**Background**

Test sites and training centres run single, narrow solar modules on tilted racks. Dust costs them output, and washing by hand is irregular. They need a small battery robot that travels along one module, wets the glass and wipes it. One person puts it in place for a wash and takes it off afterwards. We expect to build 40 a year.

**Goals**

- Clean the whole cell field, 1,101 x 314 mm.
- Wet the glass ahead of the wiping in both directions. Water comes by hose from a tank standing below the module.
- Finish a pass there and back within 30 s.
- Run for one hour per charge on a 12 V supply, drawing 27 W. Charge without opening the robot.
- Wearing cleaning parts are ordinary trade goods, changed with hand tools.
- Parts and assembly cost about 900 euros.

**Constraints**

- Module: 1,157 x 352 x 35 mm, tilted 40 degrees. Its frame has a lip 7 mm wide and 1.5 mm above the glass, and a free back flange 25 mm wide and 1.5 mm thick. It must not be drilled or glued.
- Fixed parts may stand at most 10 mm beyond the module's ends. Within 80 mm of the line of the top edge, 150 mm is free.
- Robot with its hoses, up to the tank hose's connection: at most 600 x 600 mm over the glass and 250 mm above it. Robot mass at most 5 kg.
- A gust or a snagged hose must not throw it off. Lifting it off needs no tools.
- If it fails to turn back at an end, the robot must stop on the module without slewing.
- A hand leaning on its top with 50 N must break nothing.
- Outdoor use, with spray and dust. One switch stops everything.

---

**What 40 degrees of wet glass asks**

I allow 3.9 kg for the robot and 0.1 kg for water in its hoses, so it weighs 4.0 x 9.81 = 39 N. At 40 degrees, 25 N pulls down the slope and 30 N presses on the glass. A crawler held by friction alone would need a coefficient of tan 40 = 0.84, which I can't count on with wet rubber. The robot must hang from something.

The top edge is the natural rail. Two driven wheels with axes square to the glass bear on an aluminium angle along that edge, so the 25 N becomes their grip. Two more driven wheels run on the glass near the lower edge, and two free idlers carry the upper edge.

**A short carriage with two rollers**

A wiper as long as the module could sweep down the slope, but it would be over 1.1 m long against a limit of 600 mm. I therefore span the 352 mm width and travel along the length.

One central roller would wipe the 759 mm of travel plus its own contact width, about 780 mm. Two rollers 164 mm apart wipe about 944 mm, and leave room between them for the idlers. Each is a paint-roller sleeve, 58 mm across and 326 mm long, which meets the demand for trade goods. Its axis sits 27 mm above the glass, so the pile is squeezed 2 mm.

The lower wheels need glass under them, and fixed run-off plates would break the 10 mm limit at the module's ends. The rollers lie between these wheels, so some cells at each end stay unwiped.

**Frame**

Two 20 x 20 slotted profiles, 400 mm long, lie 360 mm apart between centres. Each side member is two nested 20 x 20 x 2 angles that overlap by 156 mm, which puts a double wall at midspan. Spring pins in the beams locate the angles, and slot nuts hold the parts that need adjusting.

**Driving and wiping**

Each roller motor gives 0.1 N m, or 0.1 / 0.027 = 3.7 N at the glass. The rollers turn against the wheels, so both resist travel: 7.4 N, or about 10 N with hose drag, which is an estimate to be tested. Four worm gearmotors of 0.5 N m could push 4 x 0.5 / 0.032 = 62 N, so grip sets the limit. With all 55 N of contact force on driven tyres at a friction of 0.7, they pull 39 N. I use 40 N for every jam and snag. If the lower tyres slip on wet glass, the upper pair still gives 25 x 0.5 = 12 N at a more cautious friction of 0.5.

At 30 rpm the carriage moves at 100 mm/s. The worms lock themselves, so there are no brakes.

An edge wheel takes 12.6 N at 30 mm from its gearbox: 378 N mm, or 18 MPa in the 6 mm shaft. The upper bend of its 46 x 2 mm bracket lies about 65 mm from the wheel's middle and sees 27 MPa. A 40 N snag down the slope, nearly all on the left wheel, makes these 75 and 112 MPa; 5052-H32 yields at about 190 MPa.

Each roller motor lies in line with its roller. That needs no belt, and the robot still measures about 520 mm up the slope with hoses. A bent bracket can't hold the motor exactly in line, so an Oldham coupling joins the shafts. The 8 mm stainless roller shaft runs in sealed 626 bearings. The upper one is fixed; the lower one floats 1.5 mm each way to take up the frame's length.

**Staying on, and stopping square**

A 3 mm catch plate under the upper beam reaches round the track, and its toe overlaps the track by 7 mm. A 40 N snag uphill beats the 25 N of weight down the slope by 15 N, and would push the robot off that toe. A latch under the lower beam therefore reaches 21 mm down over the module's lower edge and stops the robot after 3 mm. The hose pulls at the stay's end, lower than the robot's weight acts, so it presses the lower wheels on the glass and the latch needs no toe under the frame. The 15 N act at most 76 mm below the beam: 1,140 N mm, or 19 MPa in the latch's 11 x 3 mm blade.

The latch is fitted once the robot hangs on the module. With its thumb screw slack, it moves 7 mm aside and comes off downhill. Lifting the robot 2 mm, so that its idlers clear the frame's lip, and pushing it 10 mm uphill then frees it, without tools.

Infrared sensors look for a plastic flag beyond each end. If one is missed, two stops act together at each end: one under the track meets the catch plate, and one at the lower corner meets the carriage's lower edge. A single stop would let the wheels slew the carriage about it. The track's position in its clamps sets the right pair, and a sliding finger sets the left.

Six milled jaws clamp the track's brackets and the lower stops to the module's back flange. Their bolts pass beside the flange, so nothing is drilled.

**Water and the snagged hose**

A 2.5 l/min diaphragm pump feeds a spray tube outside each roller, so the leading pile meets wet glass in both directions. Each tube has seven 1 mm jets. The top jet leans 40 degrees uphill and lands near the pile's upper end.

The robot's supply hose, which the tank's hose joins, runs along a stainless stay, 8 x 1.5 mm tube, that carries it clear of the edge wheel. A 40 N sideways snag bends the stay's root with 40 x 86 = 3,440 N mm and twists it with about 2,980 N mm. Together that is about 100 MPa, half the yield of 304 stainless.

**Electrics aboard**

Battery and controller ride in a gasketed box, so no cable crosses a moving joint. The pack holds 11.1 x 2.6 = 28.9 Wh. The rocker switch works a relay that cuts every drive. The pump has the only four-pole plug, so its lead can't be swapped with a motor's. The charging jack sits in the right side member, and the leads that come from uphill dip before they enter the box, so that water drips off outside.

**Forty a year at 900 euros**

A 4,000 euro mould spread over one year's 40 robots would add 100 euros to each. The electrics box, battery cage and pump clamp are therefore printed in nylon powder. Brackets are laser-cut 5052 in two main gauges, 2 and 3 mm, bent where needed. Beams, angles and track are sawn stock drilled in jigs. Bearing blocks are milled, and roller plugs and idlers are turned in acetal. Deck, cover and flags are laser-cut ASA sheet. Motors, wheels, hubs, couplings, pump and sensors are bought.

**Building and servicing it**

Wheel drives, rollers, side members and deck are built as units. The frame is pinned and screwed together, then rollers and drives hang under the beams. Deck, leads, lid and hoses follow. The cover goes on last: nothing is wired to it, and it slides out under the hoses.

To change a sleeve, the lower bearing block slides off. The sleeve's end flange, with a 20 mm bore, then passes over the 19 mm bearing. Three 0.5 mm shims over each lower motor bracket, and slots in the idler plate, reset the squeeze as the pile wears.

**Check against the brief**

- Whole cell field: **missed**. The width is covered, but at least 59 mm of cells at the left and 97 mm at the right stay unwiped. The right stop reaches only 18 mm over the module; as long as the left one's 33 mm, it would cost 15 mm more. To reach them all, the rollers must move outside the lower wheels; the wider frame has to be worked out within 600 mm.
- Wet ahead both ways: met by layout. A flag is seen 75 mm before the stop, and the jets lead the pile's far edge by only about 46 mm. A pump that stopped at the flag would leave up to the last 30 mm of wiping dry, so the controller runs it 75 - 46 = 29 mm further. Coverage is to be tested.
- Pass within 30 s: 2 x 759 / 100 = 15 s at rated speed. The slow approach to each end adds to this; to be tested.
- One hour, 12 V, 27 W: 28.9 / 27 = 1.07 h on paper, with little reserve for an ageing pack: a tenth less charge gives 0.96 h. A pack of more than 2.6 Ah has to be chosen before release; to be tested.
- Charging closed: met.
- Trade wearing parts, hand tools: met.
- 900 euros: not costed; parts and hours have to be priced before release. Bought drives, stock sections and the absence of moulds serve it.
- No drilling or glue: met.
- Fixed parts: met, with 4 mm of the 10 at the lower corners and at most 121 mm of the 150 along the top edge. Sensors above the upper beam would need flags that rise 97 mm above the glass, where only 80 mm round the top edge is free. They therefore lie downhill of the beam, 53 mm above the glass. The flags rise 65 mm, and their farthest corners are √(35² + 65²) = 74 mm from the edge.
- Size: met, about 542 x 520 mm of the 600 x 600, and under 225 mm of the 250 above the glass.
- Mass: 3.9 kg estimated; to be weighed.
- Gusts and snags: the catch holds until the robot moves 7 mm uphill, the latch stops it after 3 mm, and the stay is sized for 40 N; to be tested. Only weight holds the lower end down against wind; the lift has to be worked out for a speed that the buyer must name. Tool-free removal: met.
- Failure to turn back: paired stops. The finger, at 77 MPa under 40 N, is within its strength of 190 MPa, but the blow of 4 kg at 100 mm/s must still be added; the stops' clamps and stopping square are to be tested.
- 50 N hand: the cover sinks 0.4 mm onto supports below; to be tested. The pump stands higher, on a 3 mm acrylic plate whose strength under the same hand isn't worked out yet.
- Spray and dust: **missed**. The box has a gasket, the bearings are sealed and the flags are plastic, since card would go soft, but the motors and the rocker switch are open to spray. They need splash covers, which have to be worked out round the leads, ties and hoses beside the six drive motors' cans and the pump's. The model below has neither these covers nor the wider frame yet, and both hold up its release.
- One switch: met.

Other points stay open. The robot can't park clear of the cells, so it must be lifted off after use. The latch is then a loose part, and it must not be forgotten at the next wash: a switch that keeps the drives off without it has to be added. The trailing lower tyre and spray tube follow the wiping, so clean glass is rolled over and wetted again. Rollers outside the wheels would wipe the tyre's track; each tube needs its own valve. In the last 7 mm of travel at the left, the lower left tyre climbs about 1 mm up the frame's lip. The pump stops before each end so that the unwiped strips stay dry.

design.py (build123d, millimetres) builds the pieces and their assembly, and ends with product, the parts list, where each made piece names the folder of its shop programs. Its other words: bodies: what moves as one, the first standing still; joins: how the copies of a body hold; joints: a tree, each at 0 in the pose drawn; lifts_off: kept on by its weight, or free to be pulled out; flexible: thin and springy; stops: copies that meet at the end of a range; couples: gears, screws, belts and cables; cables: drawn only; order: each copy with the way it comes from, and how far; show: about six seconds of the product at work; stands: false if it is held, hung or bolted down; mounted: what a wall, door or bench holds; tube: a soft hose that may be pinched shut; yearly: how many are made in a year; spec: the ratings, loads, sizes and flows of such a product; drives: what moves each axis; tools: tool points with their payload. Part 1 of 4:

FILE: design.py
"""Twin-roller solar module cleaner. It hangs by two driven wheels on a track along the module's top edge, runs on the
glass on two more, wets the glass from two spray tubes and wipes it with two pile rollers.

Places are given on the module: X along it, Y up its slope, Z out of the glass, zero under the carriage's middle."""

import math

from build123d import *


# ---------------------------------------------------------------- module, track and end stops
TILT = 40  # of the module
MODULE_X = (-724, 433)
MODULE_W = 352
MODULE_DEEP, FRAME_FLANGE = 35, 25  # the frame's depth and its back flange
LIP_W, LIP_H = 7, 1.5  # the frame's lip over the glass
GLASS_T, LAMINATE_T, FRAME_WALL, GLASS_IN, GLASS_BED = 3.2, 4.7, 1.5, 3, 0.5  # GLASS_IN: its edge from the frame's outside
CELL_W, CELL_L, CELL_GAP, CELL_CORNER = 52, 156, 2.3, 9
CELL_ENDS, CELL_COUNT = (-155, 405), 10  # right end of each string, and its cells
RIBBON_W, RIBBON_IN, RIBBONS, BUS_W = 1.6, 22, 4, 4  # RIBBON_IN: their ends from the frame's outside
TRACK, TRACK_T = 35, 2  # equal angle
TRACK_X = (-845, 515)
TRACK_SCREW_X, TRACK_SCREW_Y, TRACK_PITCH, TRACK_SCREWS = -542, 198, 280, 4  # the black screws that hold it on its brackets
TRACK_BRACKET_END = 7  # beyond its screw
TRACK_Z = LIP_H - MODULE_DEEP
JAW, JAW_HEEL, JAW_BOLTS = (30, 20, 8), 5.5, 16  # the clamps on the frame's back flange
CLAMP_IN = FRAME_FLANGE + 2.5  # from the frame's outside to a clamp's bolts, which lie against the flange's edge
STOP_IN = (33, 18)  # from the module's end to the end of a stop's flange, left and right
LEFT_STOP_Y, LEFT_STOP_TOP = (-205, -180), 11  # its flange, under the lower left motor
RIGHT_STOP_Y, RIGHT_STOP_TOP = (-190, -165), 23
STOP_FOOT_Y, STOP_CLAMP_Y = (-170, -116), -133
TRACK_STOP_W, TRACK_STOP_Y, TRACK_STOP_BOLTS = 14, (194, 232), 20  # TRACK_STOP_Y: its bolts and its tip
FLAG_X, FLAG_Y = (-831, 502), 171
FLAG_W, FLAG_H, FLAG_T, FLAG_SUNK = 60, 60, 2, 10  # all of it within 80 of the module's top edge
FLAG_BLOCK_W, FLAG_BLOCK_Y, FLAG_BLOCK_Z = 24, (152, 192), (-12, 15)
FLAG_SCREWS, FLAG_SCREW_Z, FLAG_PILOT = 13, -6, (3.3, 12.5)

# ---------------------------------------------------------------- frame
BEAM, BEAM_L, BEAM_Y = 20, 400, 180
BEAM_Z = 66  # its middle
BEAM_TOP, BEAM_UNDER = BEAM_Z + BEAM / 2, BEAM_Z - BEAM / 2
SLOT, SLOT_LIP, SLOT_ROOM, SLOT_DEEP, SLOT_FLOOR, CORE_HOLE = 6.2, 1.6, 11, 6.1, 5.6, 4.2  # 20 series profile, slot 6
END_TAP = 12  # M5 in the upper beam's core
ANGLE, ANGLE_T, ANGLE_X = 20, 2, 128  # ANGLE_X: the side members' outer faces
LOWER_ANGLE_Y = (-190, 100)
UPPER_ANGLE_Y = (-56, 190)
ANGLE_SCREW_X, ANGLE_SCREW_Z = 116, 88
CORNER_PIN_X, CORNER_SCREW_X = 111.5, 119.5
FRAME_PIN, FRAME_PIN_L, FRAME_PIN_CLEAR = 3, 20, 3.2  # spring pins in the beams locate side members and motor arms
SPARE_HOLE, SPARE_HOLE_Y = 4, -89
PACKER_OUT = 138.5
SHEET, BEND_R, PLATE, PLATE_R = 2, 2, 3, 4  # two gauges of aluminium, and their bends
M3_CLEAR, M4_CLEAR, M5_CLEAR, M6_CLEAR, CLINCH_HOLE, M4_CLINCH_HOLE = 3.4, 4.5, 5.5, 6.6, 4.2, 5.4
WASHER = (4.3, 9, 0.8)
LEAD_IN = 0.4  # chamfer at seats, bores and tenons
CATCH_X, CATCH_W, CATCH_SCREWS, CATCH_NOTCH = -34, 58, 26, (8, 18)  # the notch clears a bearing block
CATCH_Y, CATCH_GAP = (204, 221), 10  # its toe's tip and its back, and the toe's gap under the track, where brackets and screws take 6
FINGER_X, FINGER_Y, FINGER_Z, FINGER_SCREW_X = -147, -202, 4, (-131, -118)  # its face, the corner of its tip, and its screws
LATCH_X, LATCH_Z, LATCH_GAP, LATCH_SCREW, LATCH_STEP = -10, -20, 3, 20, 7  # its face, its tip, its gap to the module's edge, its screw from its face, and its way aside
TRAVEL = (MODULE_X[0] + STOP_IN[0] - FINGER_X, MODULE_X[1] - STOP_IN[1] - BEAM_L / 2)

# ---------------------------------------------------------------- travel drives
WORM_BOX_L, WORM_BOX_W, WORM_BOX_H, WORM_END = 46, 32, 25, 14.5  # WORM_END: from the shaft to the box's far end
WORM_MOTOR, WORM_MOTOR_L, WORM_TAG = 24.4, 31, 8
WORM_SHAFT, WORM_OUT, WORM_FLAT, WORM_FLAT_L, WORM_BOSS, WORM_BOSS_H = 6, 14, 5.5, 11, 10, 0.8
WORM_HX, WORM_HY, WORM_DEEP = 33, 18, 5
WORM_MID = WORM_END - WORM_BOX_L / 2
WORM_BACK = WORM_END - WORM_BOX_L - WORM_MOTOR_L
WORM_HOLES = [(WORM_MID + x * WORM_HX / 2, y * WORM_HY / 2) for x in (-1, 1) for y in (-1, 1)]
WORM_X = (BEAM_L - WORM_BOX_L) / 2  # the boxes end flush with the beams
TYRE_D, TYRE_W, TYRE_SQUEEZE, TYRE_BEAD = 65, 26, 0.5, 48.6  # the bead is stretched 3% on its rim
ROLLING_R = TYRE_D / 2 - TYRE_SQUEEZE
RIM_D, RIM_W, RIM_LIP, RIM_WALL, RIM_WEB, SPOKES = 50, 24, 1.2, 2, (4.5, 8), 10  # inside the tyre
HUB_HEX, HUB_HEX_L, HUB_BORE_L, HUB_GAP, HUB_SET = 12, 6, 11, 4.5, 5
SHORT_HUB, LONG_HUB = 18, 30
REAM_STOCK, DRILL_POINT = 0.2, math.tan(math.radians(31))  # a point's depth for each mm of radius
LOWER_FACE_Y, UPPER_FACE_Z = -163, 19  # the gearboxes' mounting faces
EDGE_WHEEL_Y = MODULE_W / 2 + TRACK_T + ROLLING_R
EDGE_WHEEL_Z = UPPER_FACE_Z - HUB_GAP - LONG_HUB + RIM_WEB[0]
TRACTION = 40  # N, all that the four tyres can pull before they slip
SHIM_T, SHIMS = 0.5, 3  # over each lower motor bracket
LOWER_SEAT_Z = BEAM_UNDER - SHIMS * SHIM_T
LOWER_DROP, UPPER_DROP = LOWER_SEAT_Z - ROLLING_R, EDGE_WHEEL_Y - BEAM_Y - BEAM / 2  # from the shaft to the bracket's back
UPPER_BRACKET_SCREWS = 16
IDLER_D, IDLER_W, IDLER_X, IDLER_SPACER, IDLER_SPACER_D, IDLER_SPACER_BORE = 30, 11, 34, 5, 10, 6.2
IDLER_MOUTH, IDLER_NOSE, IDLER_TIP, IDLER_BORE = 4, 24, 14, 11  # IDLER_MOUTH: from its end to its bearing
CIRCLIP_GROOVE, CIRCLIP_SLOT, CIRCLIP_T, CIRCLIP_B, CIRCLIP_LUG, CIRCLIP_HOLE, CIRCLIP_GAP = 20, 1.1, 1, 2.2, 4.1, 2, 5  # DIN 472 19 x 1
IDLER_PLATE_SCREWS, IDLER_ADJUST = 40, 4

# ---------------------------------------------------------------- rollers
ROLLER_X, ROLLER_D, ROLLER_L = 82, 58, 326
PILE_SQUEEZE = 2
ROLLER_Z = ROLLER_D / 2 - PILE_SQUEEZE
CORE_BORE, CORE_D, CORE_L = 38, 41, 322  # a paint roller's standard core
PLUG_D, PLUG_L, PLUG_BOSS, PLUG_BOSS_L, PIN_D = 37.7, 12, 16, 8, 2
FLANGE_D, FLANGE_BORE, FLANGE_SCREWS, FLANGE_TAP, FLANGE_DRILL, SLEEVE_PLAY = 40.5, 20, 28, 7, 9, 0.5
O_RING_CORD, O_RING_ROOT, O_RING_SLOT = 2, 34.6, 2.8  # a 34 x 2 ring, squeezed 15% in the core
PLUG_Y = CORE_L / 2 + SLEEVE_PLAY
PIN_Y = PLUG_Y - PLUG_L - PLUG_BOSS_L / 2
BEARING_BORE, BEARING_D, BEARING_W, BEARING_INNER = 6, 19, 6, 10.2  # 626-2RS
JOURNAL, BEARING_SEAT, IDLER_SEAT, BEARING_BACK = 6.005, 19.02, 18.92, 15  # k5, H7, the seat in acetal, and the hole behind the outer ring
BLOCK_W, BLOCK_T, BLOCK_R, BLOCK_FOOT, BLOCK_SCREWS = 50, 12, 15, 14, 40
BLOCK_H = BEAM_UNDER - ROLLER_Z
BLOCK_TAP, BLOCK_DRILL = 8, 10.5
BEARING_FLOAT = 1.5  # the lower bearing slides so far each way, which takes up the frame's length; the upper one is bottomed
BLOCK_SEAT = BEARING_W + 2 * BEARING_FLOAT
TENON_L, TENON_W, TENON_H = 24, 6, 1.5  # locates the block in the beam's slot
SHAFT_D, SHAFT_Y, SHAFT_END_D = 8, (-182.5, 203), 5.97  # the drive end slips through its bearing
STUB_D, STUB_Y, STUB_FLAT_L = 3.98, 196, 6  # the same as the motor's shaft, so that both take one kind of hub
SHOULDER_Y = (BLOCK_T / 2 - BEAM_Y - BEARING_FLOAT, BEAM_Y - BLOCK_T / 2 + 2 * BEARING_FLOAT)
COUPLING_D, COUPLING_HUB_L, COUPLING_DISC_L, COUPLING_GAP = 16, 7, 6.5, 0.25  # Oldham coupling
DOG_W, DOG_SLOT, DOG_H = 2.92, 3, 2.5
COUPLING_L = 2 * (COUPLING_HUB_L + COUPLING_GAP) + COUPLING_DISC_L
SPUR_D, SPUR_L, SPUR_CAN, SPUR_CAN_L, SPUR_FACE_Y = 25, 23, 24.4, 33, 223  # under its arm
SPUR_SHAFT, SPUR_OUT, SPUR_FLAT, SPUR_BOSS, SPUR_HOLES, SPUR_TAG = 4, 11.5, 3.5, 7, 17, 4  # 25 mm gearmotor face
ARM_W, ARM_END, ARM_HOLES, ARM_HOLE_Y = 30, 253, 16, 239
ARM_PINS = 20

# ---------------------------------------------------------------- deck, cover and electrics
DECK_W, DECK_Y, DECK_T = 244, (5, 168), 3  # under the cover
DECK_Z = BEAM_TOP + 2 * ANGLE_T
DECK_TOP = DECK_Z + DECK_T
DECK_SCREW_Y = (60, 150)
PILLAR, DECK_PILLAR = 40, 30
COVER_W, COVER_Y, COVER_T, NOTCH = 280, (-5, 195), 2, (-22, 47)
COVER_Z = BEAM_TOP + ANGLE_T + PILLAR
PILLAR_X, POST_Y, DECK_PILLAR_AT = 134, 14, (-48, 54)
COVER_SCREWS = [(-PILLAR_X, BEAM_Y), (PILLAR_X, BEAM_Y), (PILLAR_X, POST_Y), DECK_PILLAR_AT]
POST_T, POST_W, POST_SCREWS, POST_TAP, POST_DRILL = 2 * (PILLAR_X - ANGLE_X), 20, 11, 7, 9
SWITCH_AT, SWITCH_L, SWITCH_W, SWITCH_RIM, SWITCH_CUT_L, SWITCH_CUT_W = (77, 58), 15, 10.5, 1.5, 13.5, 8.5
SWITCH_PANEL_MIN, SWITCH_PANEL_MAX, SWITCH_DEPTH, SWITCH_TILT = 0.8, 2, 10.5, 11
SWITCH_TAB_W, SWITCH_TAB_L, SWITCH_TABS = 2.8, 6, [[0, 0], [5, 0]]
SWITCH_SHELF, SHELF_CHEEK, SWITCH_PLAY = (24, 16), 2.5, 0.75  # the box's shelf that carries it, and the cover's gap round its bezel
SENSOR_D, SENSOR_Y, SENSOR_Z, SENSOR_NUT = 18, 155, 53, 22  # M18 x 1 barrel, low beside the beam, so that its flag can be low too
SENSOR_X = (151, 157, 208, 212)  # rear cap, barrel, lens cap, tip
SENSOR_NUT_H = 6
BOX, BOX_Y, BOX_WALL, BOX_RIM, BOX_CORNER, BOX_DRAIN = (204, 92, 27), 119, 2, 4, 3, 2.5  # the room inside the electrics box
BOX_FLOOR = DECK_TOP + BOX_WALL
BOX_TOP = BOX_FLOOR + BOX[2]
GASKET_T, GASKET_FITTED, LID_PITCH, LUG, LUG_H, INSERT = 3, 2, 98, 8, 10, (4, 4)
LID_Z, LID_SCREWS = BOX_TOP + GASKET_FITTED, BOX[1] + 2 * BOX_RIM + LUG + 1
BATTERY, BATTERY_AT, PAD_T, PAD_FITTED = (56, 68, 19), (-70.5, BOX_Y), 5, 3.4
CAGE_W, CAGE_T, CAGE_EAR = 20, 2.5, 9
CAGE_SCREW_Y = BATTERY[1] / 2 + 0.3 + CAGE_T + CAGE_EAR / 2
BOARD, BOARD_AT, BOARD_HOLES, BOARD_HOLE, BOARD_CORNER = (135, 80, 1.6), (18, BOX_Y), (125, 70), 3.2, 3
BOARD_MID, BOARD_RISE = 12.5, 3  # its middle from its origin, and its height over the box's floor
BOARD_TOP = BOX_FLOOR + BOARD_RISE + BOARD[2]
COVER_REST = COVER_Z - 0.4  # a hand that leans on the cover lays it on the hangers, the switch's shelf and the lid's screws
JACK_Y, JACK_Z, JACK_THREAD, JACK_L, JACK_HOLE = 120, 90, 8, 13, 8.2  # the charging jack
LAMP_D, LAMP_L, LAMP_BEZEL, LAMP_LENS, LAMP_HOLE, LAMP_WIRE = 5, 14, (6.5, 1.5), 3, 5.2, 1.2  # three lamps over the jack
LAMP_Z, LAMP_PITCH, LAMP_NOSE = 105.5, 9, (26, 7)  # LAMP_NOSE: the room in the box's nose that carries them
SOCKET_Y = 33
# Poles, pitch, pin hole, socket height and height with the plug in: JST XH and VH
XH2, XH3, VH2, VH3 = (2, 2.5, 1, 7, 9.8), (3, 2.5, 0.95, 7, 9.8), (2, 3.96, 1.7, 9.4, 16.5), (3, 3.96, 1.7, 9.4, 16.5)
XH4 = (4, *XH3[1:])  # the pump's alone, so that its lead can't be swapped with a motor's
XH6, LAMP_SOCKET_AT = (6, *XH3[1:]), (74, JACK_Y - BOX_Y)  # the lamps' socket lies along y on the board
# Kind, place on the board, and the pole that takes the plus wire, counted from 0 at the left
SOCKETS = {
    "left sensor": (XH3, -40, SOCKET_Y, 0), "left roller": (XH2, -25, SOCKET_Y, 0), "upper left wheel": (XH2, -9, SOCKET_Y, 0),
    "right roller": (XH2, 9, SOCKET_Y, 0), "upper right wheel": (XH2, 25, SOCKET_Y, 0), "right sensor": (XH3, 40, SOCKET_Y, 0),
    "pump": (XH4, -39.5, -SOCKET_Y, 0), "lower left wheel": (XH2, -28, -SOCKET_Y, 1), "battery": (VH3, -16, -SOCKET_Y, 2),
    "switch": (VH2, 24, -SOCKET_Y, 0), "lower right wheel": (XH2, 38, -SOCKET_Y, 1), "charger": (VH2, 58, SOCKET_Y, 1)}
SENSOR_CABLE, PACK_WIRE, THERMISTOR_WIRE = 3.5, 2, 1.2
LEAD_CLIP, LEAD_CLIP_AT = (10, 12, 1), (-118.5, -22)
MOTOR_WIRE, TIE_W, TIE_T, TIE_HEAD, LEAD_TIE_AT = 1.6, 2.5, 1, (3.6, 5, 4.7), 4  # LEAD_TIE_AT: from a motor's rear face

# ---------------------------------------------------------------- water
PUMP_AT, PUMP_TURN, PUMP_LEAN = (-67, 30.5), 10, 10
PUMP_OFF, PUMP_UP = 18, 9  # the pump's axis from its plate, and its lower end from the deck
PUMP_MOTOR, PUMP_MOTOR_L, PUMP_BODY_TOP, PUMP_HEAD, PUMP_L = 28, 38, 54, 35, 68
PUMP_LUGS, PUMP_LUG, PUMP_OUTLET_Z, PUMP_OUTLET_Y = (33, 18), 8.5, 61, 23
PUMP_PLATE_T, PUMP_PLATE_R, PUMP_PLATE_W, PUMP_PLATE_TOP_W, PUMP_PLATE_H, PUMP_PLATE_WAIST = 3, 3, 66, 84, 98, 42
PUMP_FOOT, PUMP_FOOT_SCREWS, PUMP_FOOT_SCREW_Y = 20, 48, -13
SADDLE_W, SADDLE_H, SADDLE_Z, SADDLE_SCREWS, SADDLE_WALL, SADDLE_GAP = 64, 16, 24, 42, 3.5, 2
HOSE_D, HOSE_BORE = 10, 7
BARB_L, BARB_ROOT, BARB_D, BARB_BORE = 13, 7.2, 8.2, 5  # for a 7 mm hose
TEE_AT, TEE_ARM, TEE_LEAN = (-117, 204, 97), 7, 10
STAY_D, STAY_WALL, STAY_X, STAY_Y = 8, 1.5, -147, (BEAM_Y + BEAM / 2, 276)  # STAY_Y: its root and its knee
STAY_R, STAY_LEAN, STAY_LEG = 24, 30, 98  # STAY_LEAN: of its leg to the left
STAY_FOOT_L, STAY_SCREWS, STAY_HOLE = 44, 30, 8.2
STAY_SIDE, STAY_TIES = 65, (55, 86)  # the hose's place round the leg, and its ties from the knee
STRAINER_D, STRAINER_L, STRAINER_AT, STRAINER_WAY = 18, 24, (-281, 241, -140), (3, 2, 5)  # it hangs on the hose's free end
CLIP_W, CLIP_T, CLIP_REACH = 10, 1.2, 8  # nylon P-clips; CLIP_REACH: from the loop to the screw
CLIP_GRIP = 2 * CLIP_T + 0.2
HANGER_W, HANGER_LEG, HANGER_Y, HANGER_SCREWS, HANGER_Z = 30, 12, (-80, 70), 16, (34, 79, 94)  # foot, pad and top
TUBE_D, TUBE_BORE, TUBE_Y, TUBE_Z = 12, 8, (-126, 146), 38
TUBE_X = ANGLE_X + PLATE + CLIP_T + TUBE_D / 2
TUBE_SCREW_Z = TUBE_Z + TUBE_D / 2 + CLIP_REACH
JET_D, JET_Y, JET_PITCH, JETS = 1, -96, 38, 7
TOP_JET_LEAN = 40  # uphill, so that it wets the glass above the pile's end and the idlers
SPIGOT_D, SPIGOT_L, COLLAR_L = 7.7, 7, 3

LOW, HIGH = (Align.CENTER, Align.CENTER, Align.MIN), (Align.CENTER, Align.CENTER, Align.MAX)
RIGHT, LEFT, UPHILL, DOWNHILL, OUT, IN = (1, 0, 0), (-1, 0, 0), (0, 1, 0), (0, -1, 0), (0, 0, 1), (0, 0, -1)
SIDES = (-1, 1)
SLOPE = Pos(0, 0, MODULE_W / 2 * math.sin(math.radians(TILT)) - TRACK_Z * math.cos(math.radians(TILT))) * Rot(TILT, 0, 0)
FLIP = Rot(180, 0, 0)


def at(x, y, z, z_dir=OUT, x_dir=None):
    """A place on the module, with the ways that a piece's own z and x point there."""
    return Location(Plane((x, y, z), x_dir or (UPHILL if z_dir in (LEFT, RIGHT) else RIGHT), z_dir))


def up(z):
    return Pos(0, 0, z)


def half_section(*points):
    """The half section of a round piece about z, from (radius, z) points."""
    with BuildSketch(Plane.XZ) as sketch:
        Polygon(*points, align=None)
    return sketch.sketch


def hexagon(flats, turn=0):
    with BuildSketch() as sketch:
        RegularPolygon(flats / 2, 6, major_radius=False, rotation=turn)
    return sketch.sketch


def angle_section(leg, wall):
    return [(0, 0), (leg, 0), (leg, wall), (wall, wall), (wall, leg), (0, leg)]


def bent_section(*corners):
    """The section of a bent sheet in the YZ plane, from (y, z, radius) corners."""
    with BuildSketch(Plane.YZ) as section:
        Polygon(*[corner[:2] for corner in corners], align=None)
        for y, z, r in corners:
            if r:
                fillet(section.vertices().sort_by_distance((y, z, 0))[0], r)
    return section.sketch


def bore(place, d, depth, drill=None, drill_depth=None):
    """A hole that enters at a place, against its z. A tapped blind hole goes on at its drill's size, to a point."""
    points = [(0, 0), (d / 2, 0), (d / 2, -depth)]
    points += [(drill / 2, -depth), (drill / 2, -drill_depth), (0, -drill_depth - drill / 2 * DRILL_POINT)] if drill else [(0, -depth)]
    with BuildPart() as hole:
        revolve(half_section(*points), Axis.Z)
    return place * hole.part


def straights(corners, radius):
    """(start, end, direction) of what stays straight between corners, when they are rounded as widely as their legs allow, up to a radius."""
    corners = [Vector(c) for c in corners]
    legs = [b - a for a, b in zip(corners, corners[1:])]
    halves = [0, *(math.tan(math.radians(a.get_angle(b)) / 2) for a, b in zip(legs, legs[1:])), 0]
    most = [0.98 * leg.length / max(a + b, 1e-6) for leg, a, b in zip(legs, halves, halves[1:])]
    cuts = [half * r for half, r in zip(halves, [0, *(min(a, b, radius) for a, b in zip(most, most[1:])), 0])]
    ways = [leg.normalized() for leg in legs]
    return [(corners[k] + way * cuts[k], corners[k + 1] - way * cuts[k + 1], way) for k, way in enumerate(ways)]


# ================================================================ module, track and end stops
# At each end of the travel one stop meets the carriage's upper edge and one its lower edge, so that neither pair of wheels can slew it
STOPS = [at(end - s * CLAMP_IN, STOP_CLAMP_Y, TRACK_Z - SHEET, OUT, (0, -s, 0)) for s, end in zip(SIDES, MODULE_X)]
TRACK_STOPS = [at(end + CATCH_X + s * CATCH_W / 2 - TRACK_STOP_W * (s < 0), TRACK_STOP_Y[0], TRACK_Z - PLATE) for s, end in zip(SIDES, TRAVEL)]
TRACK_BOLTS = [stop * Pos(x, 0, PLATE + TRACK_T) for stop in TRACK_STOPS for x in (-TRACK_STOP_BOLTS, 0)]
TRACK_SCREW_PLACES = [at(TRACK_SCREW_X + k * TRACK_PITCH, TRACK_SCREW_Y, TRACK_Z + TRACK_T) for k in range(TRACK_SCREWS)]
TRACK_BRACKETS = [at(screw.position.X, MODULE_W / 2 - CLAMP_IN, TRACK_Z - PLATE) for screw in TRACK_SCREW_PLACES]
# Stops and brackets are clamped on the frame's back flange, so the module isn't drilled; each place's y points out of the frame
CLAMPS = [stop * up(SHEET) for stop in STOPS] + [bracket * up(PLATE) for bracket in TRACK_BRACKETS]
CLAMP_BOLTS = [foot * Pos(s * JAW_BOLTS / 2, 0) * FLIP for foot in STOPS + TRACK_BRACKETS for s in SIDES]
FLAG_SCREW_PLACES = [at(x + s * FLAG_SCREWS / 2, MODULE_W / 2, FLAG_SCREW_Z, DOWNHILL) for x in FLAG_X for s in SIDES]


def module_plan(less):
    with BuildSketch() as plan:
        with Locations((sum(MODULE_X) / 2, 0)):
            Rectangle(MODULE_X[1] - MODULE_X[0] - 2 * less, MODULE_W - 2 * less)
    return plan.sketch


def make_module_frame():
    ledge = -LAMINATE_T - GLASS_BED
    with BuildPart() as frame:
        extrude(up(LIP_H) * module_plan(0), -MODULE_DEEP)
        extrude(up(LIP_H) * module_plan(FRAME_FLANGE), -MODULE_DEEP, mode=Mode.SUBTRACT)
        extrude(up(LIP_H) * module_plan(LIP_W), FRAME_WALL - MODULE_DEEP, mode=Mode.SUBTRACT)
        for top, bottom in ((GLASS_BED, ledge), (ledge - FRAME_WALL, TRACK_Z + FRAME_WALL)):
            extrude(up(top) * module_plan(FRAME_WALL), bottom - top, mode=Mode.SUBTRACT)
    return frame.part


def make_module_seal():
    """The silicone that beds the laminate in its frame."""
    with BuildPart() as seal:
        for less, bed, mode in ((FRAME_WALL, GLASS_BED, Mode.ADD), (LIP_W, GLASS_BED, Mode.SUBTRACT), (GLASS_IN, 0, Mode.SUBTRACT)):
            extrude(up(bed) * module_plan(less), -LAMINATE_T - 2 * bed, mode=mode)
    return seal.part


def make_module_glass():
    with BuildPart() as glass:
        extrude(module_plan(GLASS_IN), -GLASS_T)
    return glass.part


def make_module_cells():
    """Wafers with cut corners, each split in three."""
    with BuildPart() as cells:
        with BuildSketch(Plane.XY.offset(-GLASS_T - 0.2)):
            for end in CELL_ENDS:
                for k in range(CELL_COUNT):
                    right, left = (CELL_CORNER if k % 3 == n else 0 for n in (0, 2))
                    x, y = CELL_W / 2, CELL_L / 2
                    half = [(-x, y - left), (left - x, y), (x - right, y), (x, y - right)]
                    with Locations(*[(end - x - k * (CELL_W + CELL_GAP), s * (y + CELL_GAP / 2)) for s in SIDES]):
                        Polygon(*dict.fromkeys([(u, -v) for u, v in half] + half[::-1]), align=None)
        extrude(amount=-0.3)
    return cells.part


def make_module_ribbons():
    """Four along each string, and a bus across their ends."""
    length, pitch = MODULE_X[1] - MODULE_X[0] - 2 * RIBBON_IN, CELL_L / RIBBONS
    with BuildPart() as ribbons:
        with BuildSketch(Plane.XY.offset(-GLASS_T)):
            with Locations((sum(MODULE_X) / 2, 0)), GridLocations(0, CELL_L + CELL_GAP, 1, 2):
                with GridLocations(0, pitch, 1, RIBBONS):
                    Rectangle(length, RIBBON_W)
                with GridLocations(length, 0, 2, 1):
                    Rectangle(BUS_W, (RIBBONS - 1) * pitch + RIBBON_W)
        extrude(amount=-0.2)
    return ribbons.part


def make_module_backsheet():
    with BuildPart() as backsheet:
        extrude(up(-LAMINATE_T) * module_plan(GLASS_IN), 1)
    return backsheet.part


def make_track():
    """Its corner is the x axis. The edge wheels run on the upright leg."""
    with BuildPart() as track:
        with BuildSketch(Plane.YZ.offset(TRACK_X[0])):
            Polygon(*angle_section(TRACK, TRACK_T), align=None)
        extrude(amount=TRACK_X[1] - TRACK_X[0])
        for place, d in track_holes():
            with Locations(place):
                Hole(d / 2, TRACK_T)
    return track.part


def track_holes():
    """(place, diameter) of the holes for the brackets, the track stops and the flag blocks."""
    return [(Pos(0, -MODULE_W / 2, -TRACK_Z) * place, M4_CLEAR) for place in TRACK_SCREW_PLACES + TRACK_BOLTS + FLAG_SCREW_PLACES]


def make_frame_clamp():
    """Its heel stands on a bracket or a stop's foot, on z = 0, and its toe lies on the module's back flange. Two bolts between them draw it down."""
    with BuildPart() as jaw:
        Box(*JAW, align=LOW)
        with Locations((0, JAW[1] / 2)):
            Box(JAW[0], JAW[1] - JAW_HEEL, FRAME_WALL, align=(Align.CENTER, Align.MAX, Align.MIN), mode=Mode.SUBTRACT)
        with GridLocations(JAW_BOLTS, 0, 2, 1):
            Hole(2)
    return jaw.part


def make_track_bracket():
    """Lies flat under module and track, so that the catch's toe passes under it. Its clamp's bolts are on the x axis."""
    reach = TRACK_SCREW_Y - MODULE_W / 2 + CLAMP_IN
    with BuildPart() as bracket:
        with BuildSketch():
            with Locations((0, -JAW[1] / 2)):
                RectangleRounded(JAW[0], JAW[1] / 2 + reach + TRACK_BRACKET_END, 2, align=(Align.CENTER, Align.MIN))
            with GridLocations(JAW_BOLTS, 0, 2, 1):
                Circle(M4_CLEAR / 2, mode=Mode.SUBTRACT)
            with Locations((0, reach)):
                Circle(M4_CLINCH_HOLE / 2, mode=Mode.SUBTRACT)
        extrude(amount=PLATE)
    return bracket.part


def end_stop(side, span, height):
    """Reaches round the module's end: its foot, on z = 0, is clamped under the frame, and the end of its flange meets the carriage."""
    t, r = SHEET, BEND_R
    heel, tip, back, top = -JAW[1] / 2, CLAMP_IN - STOP_IN[side > 0], CLAMP_IN + r + t, height - TRACK_Z + t
    (near, far), (low, high) = ([side * (STOP_CLAMP_Y - y) for y in ends] for ends in (STOP_FOOT_Y, span))
    straight = r + 2 * t  # the web's edges run square out of both bends
    with BuildPart() as stop:
        extrude(bent_section((heel, 0, 0), (back, 0, r + t), (back, top, r + t), (tip, top, 0),
                             (tip, top - t, 0), (back - t, top - t, r), (back - t, t, r), (heel, t, 0)), abs(low), both=True)
        with BuildSketch(Plane.XZ):
            Polygon((near, 0), (far, 0), (far, straight), (high, top - straight), (high, top), (low, top), (low, top - 2 * straight), (near, straight), align=None)
        extrude(amount=back, both=True, mode=Mode.INTERSECT)
        fillet([e for e in stop.edges().filter_by(Axis.Z) if e.center().Y < tip + 1], 2)
        with GridLocations(JAW_BOLTS, 0, 2, 1):
            Cylinder(M4_CLEAR / 2, t, align=LOW, mode=Mode.SUBTRACT)
    return stop.part


def make_left_end_stop():
    """Meets the stop finger."""
    return end_stop(-1, LEFT_STOP_Y, LEFT_STOP_TOP)


def make_right_end_stop():
    """Meets the lower right gearbox. The track is slid along in its clamps until its own stop meets the catch plate at the same moment."""
    return end_stop(1, RIGHT_STOP_Y, RIGHT_STOP_TOP)


def make_track_stop():
    """Bolted under the track; its tab stands out into the catch plate's way."""
    tip, back, half = TRACK_STOP_Y[1] - TRACK_STOP_Y[0], -TRACK_STOP_BOLTS - 8, 8
    with BuildPart() as stop:
        with BuildSketch() as outline:
            Polygon((back, -half), (TRACK_STOP_W, -half), (TRACK_STOP_W, tip), (0, tip), (0, half), (back, half), align=None)
            fillet(outline.vertices(), 2)
            with Locations((-TRACK_STOP_BOLTS, 0), (0, 0)):
                Circle(M4_CLEAR / 2, mode=Mode.SUBTRACT)
        extrude(amount=PLATE)
    return stop.part


def make_flag_block():
    """Sits astride the track's upright leg beyond the module, and holds the flag that a sensor sees."""
    (near, far), (low, high), leg = FLAG_BLOCK_Y, FLAG_BLOCK_Z, MODULE_W / 2 + TRACK_T
    with BuildPart() as block:
        with BuildSketch(Plane.YZ):
            Polygon((leg, low), (far, low), (far, high), (near, high), (near, LIP_H), (leg, LIP_H), align=None)
        extrude(amount=FLAG_BLOCK_W / 2, both=True)
        fillet(block.faces().sort_by(Axis.Z)[-1].edges(), 1.5)
        with Locations((0, FLAG_Y, high)):
            Box(FLAG_T + 0.5, FLAG_W, FLAG_SUNK, align=HIGH, mode=Mode.SUBTRACT)
        for s in SIDES:  # pilots for thread-forming screws
            add(bore(at(s * FLAG_SCREWS / 2, leg, FLAG_SCREW_Z, DOWNHILL), *FLAG_PILOT), mode=Mode.SUBTRACT)
    return block.part


def make_flag():
    with BuildPart() as flag:
        with BuildSketch():
            RectangleRounded(FLAG_W, FLAG_H, 2, align=(Align.CENTER, Align.MIN))
        extrude(amount=FLAG_T)
    return flag.part


# ================================================================ frame
def profile_outline():
    """Corners of the 20 x 20 slotted profile."""
    face, lip, room, floor = BEAM / 2, BEAM / 2 - SLOT_LIP, SLOT_ROOM / 2, BEAM / 2 - SLOT_DEEP
    half = [(face, face - 0.6), (face, SLOT / 2), (lip, SLOT / 2), (lip, room), (floor + room - SLOT_FLOOR / 2, room), (floor, SLOT_FLOOR / 2)]
    side = [(u, -v) for u, v in half] + half[::-1]
    return [(u * c - v * s, u * s + v * c) for c, s in ((1, 0), (0, 1), (-1, 0), (0, -1)) for u, v in side]


BLOCK_SCREW_X = [s * ROLLER_X + t * BLOCK_SCREWS / 2 for s in SIDES for t in SIDES]
LOWER_BRACKET_X, UPPER_BRACKET_X = ([s * WORM_X + t * pitch / 2 for s in SIDES for t in SIDES] for pitch in (WORM_HX, UPPER_BRACKET_SCREWS))
CATCH_SCREW_X = [CATCH_X + s * CATCH_SCREWS / 2 for s in SIDES]
ARM_PIN_X = [s * ROLLER_X + t * ARM_PINS / 2 for s in SIDES for t in SIDES]


def beam_holes(upper):
    """(place, diameter) of the holes through a beam's core. M3 cap screws have their heads sunk in the top slot."""
    screws = BLOCK_SCREW_X + (UPPER_BRACKET_X + CATCH_SCREW_X if upper else LOWER_BRACKET_X)
    pins = [s * CORNER_PIN_X for s in SIDES] + ARM_PIN_X * upper
    return [(at(x, 0, BEAM / 2), d) for places, d in ((screws, M3_CLEAR), (pins, FRAME_PIN)) for x in sorted(places)]


def beam(upper):
    with BuildPart() as part:
        with BuildSketch(Plane.YZ):
            Polygon(*profile_outline(), align=None)
            Circle(CORE_HOLE / 2, mode=Mode.SUBTRACT)
        extrude(amount=BEAM_L / 2, both=True)
        for place, d in beam_holes(upper):
            with Locations(place):
                Hole(d / 2)
        if upper:
            with Locations(at(-BEAM_L / 2, 0, 0, LEFT), at(BEAM_L / 2, 0, 0, RIGHT)):
                Cylinder(2.5, END_TAP, align=HIGH, mode=Mode.SUBTRACT)
    return part.part


def make_lower_beam():
    return beam(False)


def make_upper_beam():
    return beam(True)


def angle_holes(side, upper):
    """(place, diameter) of the holes in an angle's flat leg and in its upright leg."""
    nest = ANGLE_T * upper
    upright = [y + s * HANGER_SCREWS / 2 for y in HANGER_Y[upper:] for s in SIDES] + [POST_Y + s * POST_SCREWS / 2 for s in SIDES if side > 0]
    if upper:
        flat = [(DECK_SCREW_Y[0], M3_CLEAR), (DECK_SCREW_Y[1], CLINCH_HOLE)]
    else:
        flat = [(DECK_SCREW_Y[0], CLINCH_HOLE)] + [(SPARE_HOLE_Y, SPARE_HOLE)] * (side > 0)
    flat = [(ANGLE_SCREW_X, y, d) for y, d in flat] + [(x, SIDES[upper] * BEAM_Y, d) for x, d in ((CORNER_PIN_X, FRAME_PIN_CLEAR), (CORNER_SCREW_X, M4_CLEAR))]
    return ([(at(side * (x - ANGLE_X + nest), y, 0, IN), d) for x, y, d in flat]
            + [(at(0, y, ANGLE_SCREW_Z - BEAM_TOP - nest, (side, 0, 0)), M3_CLEAR) for y in upright]
            + [(at(0, JACK_Y, JACK_Z - BEAM_TOP - nest, RIGHT), JACK_HOLE)] * (upper and side > 0))


def angle(side, upper):
    """Its outer corner is the y axis. The upper angle nests in the lower one."""
    y0, y1 = UPPER_ANGLE_Y if upper else LOWER_ANGLE_Y
    with BuildPart() as part:
        with BuildSketch(Plane.XZ.offset(-y1)):
            Polygon(*[(-side * x, z) for x, z in angle_section(ANGLE, ANGLE_T)], align=None)
        extrude(amount=y1 - y0, dir=DOWNHILL)
        for place, d in angle_holes(side, upper):
            with Locations(place):
                Hole(d / 2)
    return part.part


def make_left_lower_angle():
    return angle(-1, False)


def make_right_lower_angle():
    return angle(1, False)


def make_left_upper_angle():
    return angle(-1, True)


def make_right_upper_angle():
    return angle(1, True)


def make_packer():
    """Fills the step under an upper angle, and carries a cover pillar."""
    inner = ANGLE_X - ANGLE_T - ANGLE
    with BuildPart() as packer:
        with BuildSketch():
            with Locations(((inner + PACKER_OUT) / 2 - CORNER_SCREW_X, 0)):
                RectangleRounded(PACKER_OUT - inner, BEAM, 2)
            for x, d in ((CORNER_PIN_X, FRAME_PIN_CLEAR), (CORNER_SCREW_X, M4_CLEAR), (PILLAR_X, M3_CLEAR)):
                with Locations((x - CORNER_SCREW_X, 0)):
                    Circle(d / 2, mode=Mode.SUBTRACT)
        extrude(amount=ANGLE_T)
    return packer.part


def make_catch_plate():
    """Hangs under the upper beam, which it meets on z = 0. Its toe runs under the track, so that the carriage can't be lifted
    unless it is first pushed uphill; its edges meet the track stops."""
    (tip, back), near, toe = (y - BEAM_Y for y in CATCH_Y), 1 - BEAM / 2, BEAM_UNDER - TRACK_Z + CATCH_GAP
    t, r = PLATE, PLATE_R
    with BuildPart() as catch:
        extrude(bent_section((near, 0, 0), (back, 0, r + t), (back, toe + t, r + t), (tip, toe + t, 0),
                             (tip, toe, 0), (back - t, toe, r), (back - t, t, r), (near, t, 0)), CATCH_W / 2, both=True)
        with Locations((CATCH_W / 2, near)):
            Box(*CATCH_NOTCH, t, align=(Align.MAX, Align.MIN, Align.MIN), mode=Mode.SUBTRACT)
        fillet([e for e in catch.edges().filter_by(Axis.Z) if e.length < t + 1], 2)
        with GridLocations(CATCH_SCREWS, 0, 2, 1):
            Cylinder(CLINCH_HOLE / 2, t, align=LOW, mode=Mode.SUBTRACT)
    return catch.part


def make_stop_finger():
    """Hangs under the lower beam, which it meets on z = 0; its face is y = 0. Its slot nuts set it to meet its stop together with the catch plate."""
    half, out, tip, foot = BEAM / 2, -FINGER_Y - BEAM_Y, BEAM_UNDER - FINGER_Z, FINGER_X - FINGER_SCREW_X[1] - 7
    t, r = PLATE, PLATE_R
    with BuildPart() as finger:
        extrude(bent_section((foot, 0, 0), (0, 0, r + t), (0, 2 * (r + t), 0), (-t, 2 * (r + t), 0), (-t, t, r), (foot, t, 0)), half, both=True)
        fillet(finger.edges().filter_by(Axis.Z).group_by(Axis.Y)[0], 2)
        with BuildSketch(Plane.XZ) as blade:
            Polygon((-half, 2 * (r + t)), (half, 2 * (r + t)), (out, tip - 12), (out, tip), (out - BEAM, tip), align=None)
            fillet(blade.vertices().group_by(Axis.Y)[-1], 2)
        extrude(amount=t, dir=DOWNHILL)
        with Locations(*[(0, FINGER_X - x, 0) for x in FINGER_SCREW_X]):
            Cylinder(M4_CLEAR / 2, t, align=LOW, mode=Mode.SUBTRACT)
    return finger.part


def make_latch():
    """Hangs under the lower beam, which it meets on z = 0; its face is y = 0. It reaches down over the module's lower edge, so that no pull uphill frees the catch.
    With its thumb screw slack it moves aside and comes off downhill."""
    half, edge, tip = BEAM / 2, MODULE_W / 2 + LATCH_GAP - BEAM_Y, BEAM_UNDER - LATCH_Z
    t, r = PLATE, PLATE_R
    foot, start = -LATCH_SCREW - LATCH_STEP - 8, 2 * (r + t)
    with BuildPart() as latch:
        extrude(bent_section((foot, 0, 0), (0, 0, r + t), (0, start, 0), (-t, start, 0), (-t, t, r), (foot, t, 0)), half, both=True)
        fillet(latch.edges().filter_by(Axis.Z).group_by(Axis.Y)[0], 2)
        with BuildSketch(Plane.XZ) as blade:
            Polygon((-half, start), (half, start), (half, tip), (edge, tip), (edge, start + BEAM), align=None)
            fillet(blade.vertices().group_by(Axis.Y)[-1], 2)
        extrude(amount=t, dir=DOWNHILL)
        with BuildSketch():  # the screw's seat, and its way out
            with Locations((0, -LATCH_SCREW - LATCH_STEP / 2)):
                SlotCenterToCenter(LATCH_STEP, M4_CLEAR, rotation=90)
            with Locations((0, -LATCH_SCREW - LATCH_STEP)):
                Rectangle(BEAM, M4_CLEAR, align=(Align.MAX, Align.CENTER))
        extrude(amount=t, mode=Mode.SUBTRACT)
    return latch.part


def make_latch_screw():
    """M4 x 8 with a high knurled head, for fingers."""
    with BuildPart() as thumb:
        revolve(half_section((0, -8), (1.5, -8), (2, -7.5), (2, 0), (4, 0), (4, 6), (8, 6), (8, 9.5), (0, 9.5)), Axis.Z)
    return thumb.part


# ================================================================ travel drives
def flanged_plate(face, middle, width, drop, reach, holes):
    """A plate on z = 0, with a flange bent up at y = drop. holes: (x, height over the plate, diameter) in the flange."""
    line, top = drop - SHEET - BEND_R, SHEET + BEND_R
    with BuildPart() as bracket:
        extrude(face, SHEET)
        with BuildSketch(Plane.XZ.offset(-line)):
            with Locations((middle, SHEET / 2)):
                Rectangle(width, SHEET)
        revolve(axis=Axis((0, line, top), RIGHT), revolution_arc=90)
        with BuildSketch(Plane.XZ.offset(-drop)) as flange:
            with Locations((middle, (top + SHEET + reach) / 2)):
                Rectangle(width, SHEET + reach - top)
            fillet(flange.vertices().group_by(Axis.Y)[-1], 2)
            for x, behind, d in holes:
                with Locations((middle + x, SHEET + behind)):
                    Circle(d / 2, mode=Mode.SUBTRACT)
        extrude(amount=SHEET)
    return bracket.part


def worm_face(drop):
    with BuildSketch() as face:
        with Locations((WORM_MID, drop - SHEET - BEND_R)):
            Rectangle(WORM_BOX_L, drop - SHEET - BEND_R + WORM_BOX_W / 2, align=(Align.CENTER, Align.MAX))
        fillet(face.vertices().group_by(Axis.Y)[0], 3)
        Circle(WORM_BOSS / 2 + 0.15, mode=Mode.SUBTRACT)  # pilot for the gearbox's bush
        with Locations(*WORM_HOLES):
            Circle(M3_CLEAR / 2, mode=Mode.SUBTRACT)
    return face.sketch


def make_lower_motor_bracket():
    behind = LOWER_FACE_Y + BEAM_Y
    return flanged_plate(worm_face(LOWER_DROP), WORM_MID, WORM_BOX_L, LOWER_DROP, behind + BEAM / 2, [(s * WORM_HX / 2, behind, CLINCH_HOLE) for s in SIDES])


def make_upper_motor_bracket():
    """Its upper flange lies flat under the beam, which holds the edge wheel square to the track."""
    back, top, t, r = UPPER_DROP, BEAM_UNDER - UPPER_FACE_Z + SHEET, SHEET, BEND_R
    start, end = back - t - r - 1, back + BEAM
    with BuildPart() as bracket:
        extrude(worm_face(back), t)
        extrude(Pos(WORM_MID, 0) * bent_section((start, 0, 0), (back, 0, r + t), (back, top - t, r), (end, top - t, 0),
                                                (end, top, 0), (back - t, top, r + t), (back - t, t, r), (start, t, 0)), WORM_BOX_L / 2, both=True)
        fillet(bracket.edges().filter_by(Axis.Z).group_by(Axis.Y)[-1], 2)
        with Locations((WORM_MID, back + BEAM / 2, top)), GridLocations(UPPER_BRACKET_SCREWS, 0, 2, 1):
            Hole(CLINCH_HOLE / 2, t)
    return bracket.part


def make_shim():
    """Slides out when the bracket's screws are slack; each one taken out squeezes the pile's lower end 0.5 more."""
    with BuildPart() as shim:
        with BuildSketch():
            RectangleRounded(WORM_BOX_L, BEAM, 2)
            with GridLocations(WORM_HX, 0, 2, 1):
                Circle(M3_CLEAR / 2, mode=Mode.SUBTRACT)
                Rectangle(M3_CLEAR, BEAM, align=(Align.CENTER, Align.MIN), mode=Mode.SUBTRACT)
        extrude(amount=SHIM_T)
    return shim.part


def make_worm_gearbox():
    with BuildPart() as gearbox:
        with BuildSketch():
            with Locations((WORM_MID, 0)):
                RectangleRounded(WORM_BOX_L, WORM_BOX_W, 3)
        extrude(amount=-WORM_BOX_H)
        with BuildSketch(Plane.XY.offset(-2)):
            with Locations((WORM_MID, 0)):
                RectangleRounded(WORM_BOX_L, WORM_BOX_W, 3)
                RectangleRounded(WORM_BOX_L - 0.8, WORM_BOX_W - 0.8, 2.6, mode=Mode.SUBTRACT)
        extrude(amount=-0.4, mode=Mode.SUBTRACT)  # the joint under the cover plate
        Cylinder(WORM_BOSS / 2, WORM_BOSS_H, align=LOW)
        Hole(WORM_SHAFT / 2 + 0.05)
        with Locations(*WORM_HOLES):
            Cylinder(1.5, WORM_DEEP, align=HIGH, mode=Mode.SUBTRACT)
    return gearbox.part


def make_worm_motor():
    with BuildPart() as motor:
        with Locations(at(WORM_BACK, 0, -WORM_BOX_H / 2, RIGHT)):
            Cylinder(WORM_MOTOR / 2, WORM_MOTOR_L, align=LOW)
            fillet(motor.faces().sort_by(Axis.X)[0].edges(), 1.5)
            Cylinder(WORM_MOTOR * 0.2, 2.4, align=HIGH)  # the rear bearing
    return motor.part


def make_worm_tags():
    with BuildPart() as tags:
        with Locations(*[(WORM_BACK - WORM_TAG / 2, s * WORM_MOTOR * 0.33, -WORM_BOX_H / 2) for s in SIDES]):
            Box(WORM_TAG, 0.5, 2.8)
            Cylinder(0.6, 3, rotation=(90, 0, 0), mode=Mode.SUBTRACT)
    return tags.part


def motor_shaft(d, inside, out, flat, flat_l):
    with BuildPart() as shaft:
        with Locations(up(-inside)):
            Cylinder(d / 2, inside + out, align=LOW)
        chamfer(shaft.edges().filter_by(GeomType.CIRCLE), 0.4)
        with Locations((flat, 0, out)):
            Box(d, d, flat_l, align=HIGH, mode=Mode.SUBTRACT)
    return shaft.part

def make_worm_shaft():
    return motor_shaft(WORM_SHAFT, WORM_BOX_H, WORM_OUT, WORM_FLAT, WORM_FLAT_L)


def hub(length):
    """A set screw holds it on the motor shaft's flat; the 12 mm hexagon is the hobby wheel standard."""
    with BuildPart() as part:
        Cylinder(0.59 * HUB_HEX, length, align=LOW)
        chamfer(part.edges().filter_by(GeomType.CIRCLE), 1)
        extrude(hexagon(HUB_HEX, 30), length, mode=Mode.INTERSECT)
        Hole(2)
        Cylinder(WORM_SHAFT / 2, HUB_BORE_L, align=LOW, mode=Mode.SUBTRACT)
        Cone(WORM_SHAFT / 2 + LEAD_IN, WORM_SHAFT / 2, LEAD_IN, align=LOW, mode=Mode.SUBTRACT)
        add(bore(at(HUB_HEX / 2, 0, HUB_SET, RIGHT), 4, HUB_HEX / 2), mode=Mode.SUBTRACT)
    return part.part


def make_short_hub():
    return hub(SHORT_HUB)


def make_long_hub():
    return hub(LONG_HUB)


def make_rim():
    r, w, (floor, seat) = RIM_D / 2, RIM_W / 2, RIM_WEB
    mouth = floor - HUB_HEX_L + 0.5
    with BuildPart() as rim:
        revolve(half_section((r - RIM_WALL, -w), (r + RIM_LIP, -w), (r + RIM_LIP, 1.5 - w), (r, 1.5 - w),
                             (r, w - 1.5), (r + RIM_LIP, w - 1.5), (r + RIM_LIP, w), (r - RIM_WALL, w)), Axis.Z)
        with Locations(up(mouth)):
            Cylinder(9.5, w - 1 - mouth, align=LOW)
        with BuildSketch(Plane.XY.offset(floor)):
            with PolarLocations(16, SPOKES):
                Rectangle(16, 2.6)
        extrude(amount=w - 1 - floor)
        extrude(up(mouth) * hexagon(HUB_HEX + 0.3, 30), floor - mouth, mode=Mode.SUBTRACT)
        with Locations(up(mouth)):
            Cone(7.4, 6.1, 1.3, align=LOW, mode=Mode.SUBTRACT)  # lead-in
        with Locations(up(w - 1)):
            CounterBoreHole(M4_CLEAR / 2, 5.5, w - 1 - seat)
    return rim.part


def make_tyre():
    r, w, bead, lip = TYRE_D / 2, TYRE_W / 2, TYRE_BEAD / 2, RIM_D / 2 + RIM_LIP
    inner = RIM_W / 2 - 1.5
    with BuildPart() as tyre:
        with BuildSketch(Plane.XZ) as section:
            Polygon((bead, -inner), (lip, -inner), (lip, -w), (r, -w), (r, w), (lip, w), (lip, inner), (bead, inner), align=None)
            fillet(section.vertices().group_by(Axis.X)[-1], 5.5)
            with Locations((r, -4), (r, 4)):
                Rectangle(2, 1.2, mode=Mode.SUBTRACT)
        revolve(axis=Axis.Z)
        with PolarLocations(r, 20):
            with Locations(Pos(0, 0, 10) * Rot(20, 0, 0), Pos(0, 0, -10) * Rot(-20, 0, 0)):
                Box(4, 1.4, 8, mode=Mode.SUBTRACT)  # tread
    return tyre.part


def make_idler_plate():
    """The idlers' axes cross the x axis. Its slots set how far the pile's upper end is squeezed."""
    wide, high, r = IDLER_PLATE_SCREWS / 2 + 8, BEAM_Z - IDLER_D / 2, 9
    with BuildPart() as plate:
        with BuildSketch() as outline:
            Polygon((-IDLER_X - r, -r), (IDLER_X + r, -r), (IDLER_X + r, r), (wide, high - 14), (wide, high + 9),
                    (-wide, high + 9), (-wide, high - 14), (-IDLER_X - r, r), align=None)
            fillet(outline.vertices(), 4)
            with Locations((0, 20)):
                SlotOverall(40, 22, mode=Mode.SUBTRACT)
            with GridLocations(2 * IDLER_X, 0, 2, 1):
                Circle(M6_CLEAR / 2, mode=Mode.SUBTRACT)
            with Locations(*[(s * IDLER_PLATE_SCREWS / 2, high) for s in SIDES]):
                SlotCenterToCenter(IDLER_ADJUST, M4_CLEAR, rotation=90, mode=Mode.SUBTRACT)
        extrude(amount=PLATE)
    return plate.part


def make_idler():
    """Its bearing stands on z = 0, pressed in and kept by a circlip. Its nose is a ramp: a carriage that is set down too far uphill rides back over the track on it."""
    r, seat, back, hole = IDLER_D / 2, IDLER_SEAT / 2, BEARING_BACK / 2, IDLER_BORE / 2
    low, high = -IDLER_MOUTH, IDLER_W - IDLER_MOUTH
    with BuildPart() as idler:
        revolve(half_section((seat + LEAD_IN, low), (r - 1, low), (r, low + 1), (r, high), (IDLER_TIP / 2, high + IDLER_NOSE), (hole, high + IDLER_NOSE),
                             (hole, BEARING_W + 1), (back, BEARING_W + 1), (back, BEARING_W), (seat, BEARING_W), (seat, low + LEAD_IN)), Axis.Z)
        Cylinder(CIRCLIP_GROOVE / 2, CIRCLIP_SLOT, align=HIGH, mode=Mode.SUBTRACT)
    return idler.part


# ================================================================ rollers
def make_roller_pile():
    with BuildPart() as pile:
        with BuildSketch(Plane.XZ) as section:
            with Locations(((CORE_D + ROLLER_D) / 4, 0)):
                Rectangle((ROLLER_D - CORE_D) / 2, ROLLER_L)
            fillet(section.vertices().group_by(Axis.X)[-1], 6)
        revolve(axis=Axis.Z)
    return pile.part


def make_roller_core():
    with BuildPart() as core:
        Cylinder(CORE_D / 2, CORE_L)
        Hole(CORE_BORE / 2)
    return core.part


def make_roller_plug():
    """Its outer face is z = 0. A pin drives it by its boss; its O-ring grips the sleeve and keeps the water out."""
    r, boss, hole, length = PLUG_D / 2, PLUG_BOSS / 2, SHAFT_D / 2, PLUG_L + PLUG_BOSS_L
    with BuildPart() as plug:
        revolve(half_section((hole + LEAD_IN, 0), (r - 0.5, 0), (r, 1.5), (r, PLUG_L - 1.5), (r - 0.5, PLUG_L), (boss, PLUG_L),
                             (boss, length - 0.5), (boss - 0.5, length), (hole + LEAD_IN, length), (hole, length - LEAD_IN), (hole, LEAD_IN)), Axis.Z)
        with BuildSketch(Plane.XY.offset(PLUG_L / 2)):
            Circle(r)
            Circle(O_RING_ROOT / 2, mode=Mode.SUBTRACT)
        extrude(amount=O_RING_SLOT / 2, both=True, mode=Mode.SUBTRACT)
        with Locations(at(0, 0, PLUG_L + PLUG_BOSS_L / 2, RIGHT)):
            Hole(PIN_D / 2)
        for s in SIDES:
            add(bore(at(0, s * FLANGE_SCREWS / 2, 0, IN), 3, FLANGE_TAP, 2.5, FLANGE_DRILL), mode=Mode.SUBTRACT)
    return plug.part


def make_sleeve_flange():
    """Screwed on a plug, it is the stop of the sleeve's core. The lower one comes off over the bearing, to change a sleeve."""
    with BuildPart() as flange:
        with BuildSketch():
            Circle(FLANGE_D / 2)
            Circle(FLANGE_BORE / 2, mode=Mode.SUBTRACT)
            with GridLocations(0, FLANGE_SCREWS, 1, 2):
                Circle(M3_CLEAR / 2, mode=Mode.SUBTRACT)
        extrude(amount=SHEET)
    return flange.part


def make_roller_shaft():
    (low, high), (lower, upper), r, j, end, stub = SHAFT_Y, SHOULDER_Y, SHAFT_D / 2, JOURNAL / 2, SHAFT_END_D / 2, STUB_D / 2
    with BuildPart() as shaft:
        revolve(half_section((0, low), (j - 0.5, low), (j, low + 0.5), (j, lower), (r - 0.3, lower), (r, lower + 0.3),
                             (r, upper - 0.3), (r - 0.3, upper), (j, upper), (j, upper + BEARING_W + 0.5), (end, upper + BEARING_W + 1), (end, STUB_Y - 0.3),
                             (end - 0.3, STUB_Y), (stub, STUB_Y), (stub, high - LEAD_IN), (stub - LEAD_IN, high), (0, high)), Axis.Z)
        with Locations((SPUR_FLAT, 0, high)):
            Box(SPUR_SHAFT, SHAFT_D, STUB_FLAT_L, align=HIGH, mode=Mode.SUBTRACT)  # for the coupling's set screw
        with Locations(*[at(0, 0, s * PIN_Y, RIGHT) for s in SIDES]):
            Hole(PIN_D / 2)
    return shaft.part


def block_outline():
    """A foot, and two flanks that are tangent to the ring round the bearing."""
    corner = Vector(BLOCK_W / 2, BLOCK_H - BLOCK_FOOT)
    turn = math.atan2(corner.Y, corner.X) - math.acos(BLOCK_R / corner.length)
    x, y = BLOCK_R * math.cos(turn), BLOCK_R * math.sin(turn)
    with BuildSketch() as outline:
        with BuildLine():
            Polyline((x, y), corner, (corner.X, BLOCK_H), (-corner.X, BLOCK_H), (-corner.X, corner.Y), (-x, y))
            ThreePointArc((-x, y), (0, -BLOCK_R), (x, y))
        make_face()
    return outline.sketch


def make_bearing_block():
    """The face toward the roller is z = 0."""
    with BuildPart() as block:
        extrude(block_outline(), BLOCK_T, dir=IN)
        with BuildSketch(Plane(at(0, BLOCK_H, -BLOCK_T / 2, UPHILL))):
            SlotOverall(TENON_L, TENON_W)
        extrude(amount=TENON_H)
        chamfer(block.faces().sort_by(Axis.Y)[-1].edges(), LEAD_IN)
        CounterBoreHole(BEARING_BACK / 2, BEARING_SEAT / 2, BLOCK_SEAT)
        Cone(BEARING_SEAT / 2, BEARING_SEAT / 2 + LEAD_IN, LEAD_IN, align=HIGH, mode=Mode.SUBTRACT)
        for s in SIDES:
            add(bore(at(s * BLOCK_SCREWS / 2, BLOCK_H, -BLOCK_T / 2, UPHILL), 3, BLOCK_TAP, 2.5, BLOCK_DRILL), mode=Mode.SUBTRACT)
    return block.part


def make_coupling_hub():
    """Its back is z = 0. A set screw holds it on a shaft's flat; its two dogs slide in a slot of the disc."""
    r, hole, length = COUPLING_D / 2, SPUR_SHAFT / 2, COUPLING_HUB_L + DOG_H
    with BuildPart() as part:
        revolve(half_section((hole + LEAD_IN, 0), (r - 0.5, 0), (r, 0.5), (r, length - 0.5), (r - 0.5, length), (hole, length), (hole, LEAD_IN)), Axis.Z)
        with Locations(*[(s * (DOG_W + r) / 2, 0, length) for s in SIDES]):
            Box(r, COUPLING_D, DOG_H, align=HIGH, mode=Mode.SUBTRACT)
        add(bore(at(r, 0, COUPLING_HUB_L / 2, RIGHT), 3, r), mode=Mode.SUBTRACT)
    return part.part


def make_coupling_disc():
    """Its two crossed slots let motor and roller lie up to 0.8 out of line."""
    with BuildPart() as disc:
        Cylinder(COUPLING_D / 2, COUPLING_DISC_L, align=LOW)
        chamfer(disc.edges().filter_by(GeomType.CIRCLE), LEAD_IN)
        Box(DOG_SLOT, COUPLING_D, DOG_H, align=LOW, mode=Mode.SUBTRACT)
        with Locations(up(COUPLING_DISC_L)):
            Box(COUPLING_D, DOG_SLOT, DOG_H, align=HIGH, mode=Mode.SUBTRACT)
    return disc.part


def make_roller_gearbox():
    with BuildPart() as gearbox:
        Cylinder(SPUR_D / 2, SPUR_L, align=HIGH)
        chamfer(gearbox.edges().filter_by(GeomType.CIRCLE), 0.4)
        Cylinder(SPUR_BOSS / 2, 2.5, align=LOW)
        with Locations(up(-SPUR_L / 2)):
            Cylinder(SPUR_SHAFT / 2 + 0.05, SPUR_L, align=LOW, mode=Mode.SUBTRACT)
        with GridLocations(SPUR_HOLES, 0, 2, 1):
            Cylinder(1.5, WORM_DEEP, align=HIGH, mode=Mode.SUBTRACT)
    return gearbox.part


def make_roller_motor():
    with BuildPart() as motor:
        with Locations(up(-SPUR_L)):
            Cylinder(SPUR_CAN / 2, SPUR_CAN_L, align=HIGH)
        fillet(motor.faces().sort_by(Axis.Z)[0].edges(), 1.5)
        with Locations(up(-SPUR_L - SPUR_CAN_L)):
            Cylinder(4.5, 2.4, align=HIGH)  # the rear bearing
            with GridLocations(16, 0, 2, 1):
                Box(0.5, 2.8, SPUR_TAG, align=HIGH)  # solder tags
    return motor.part
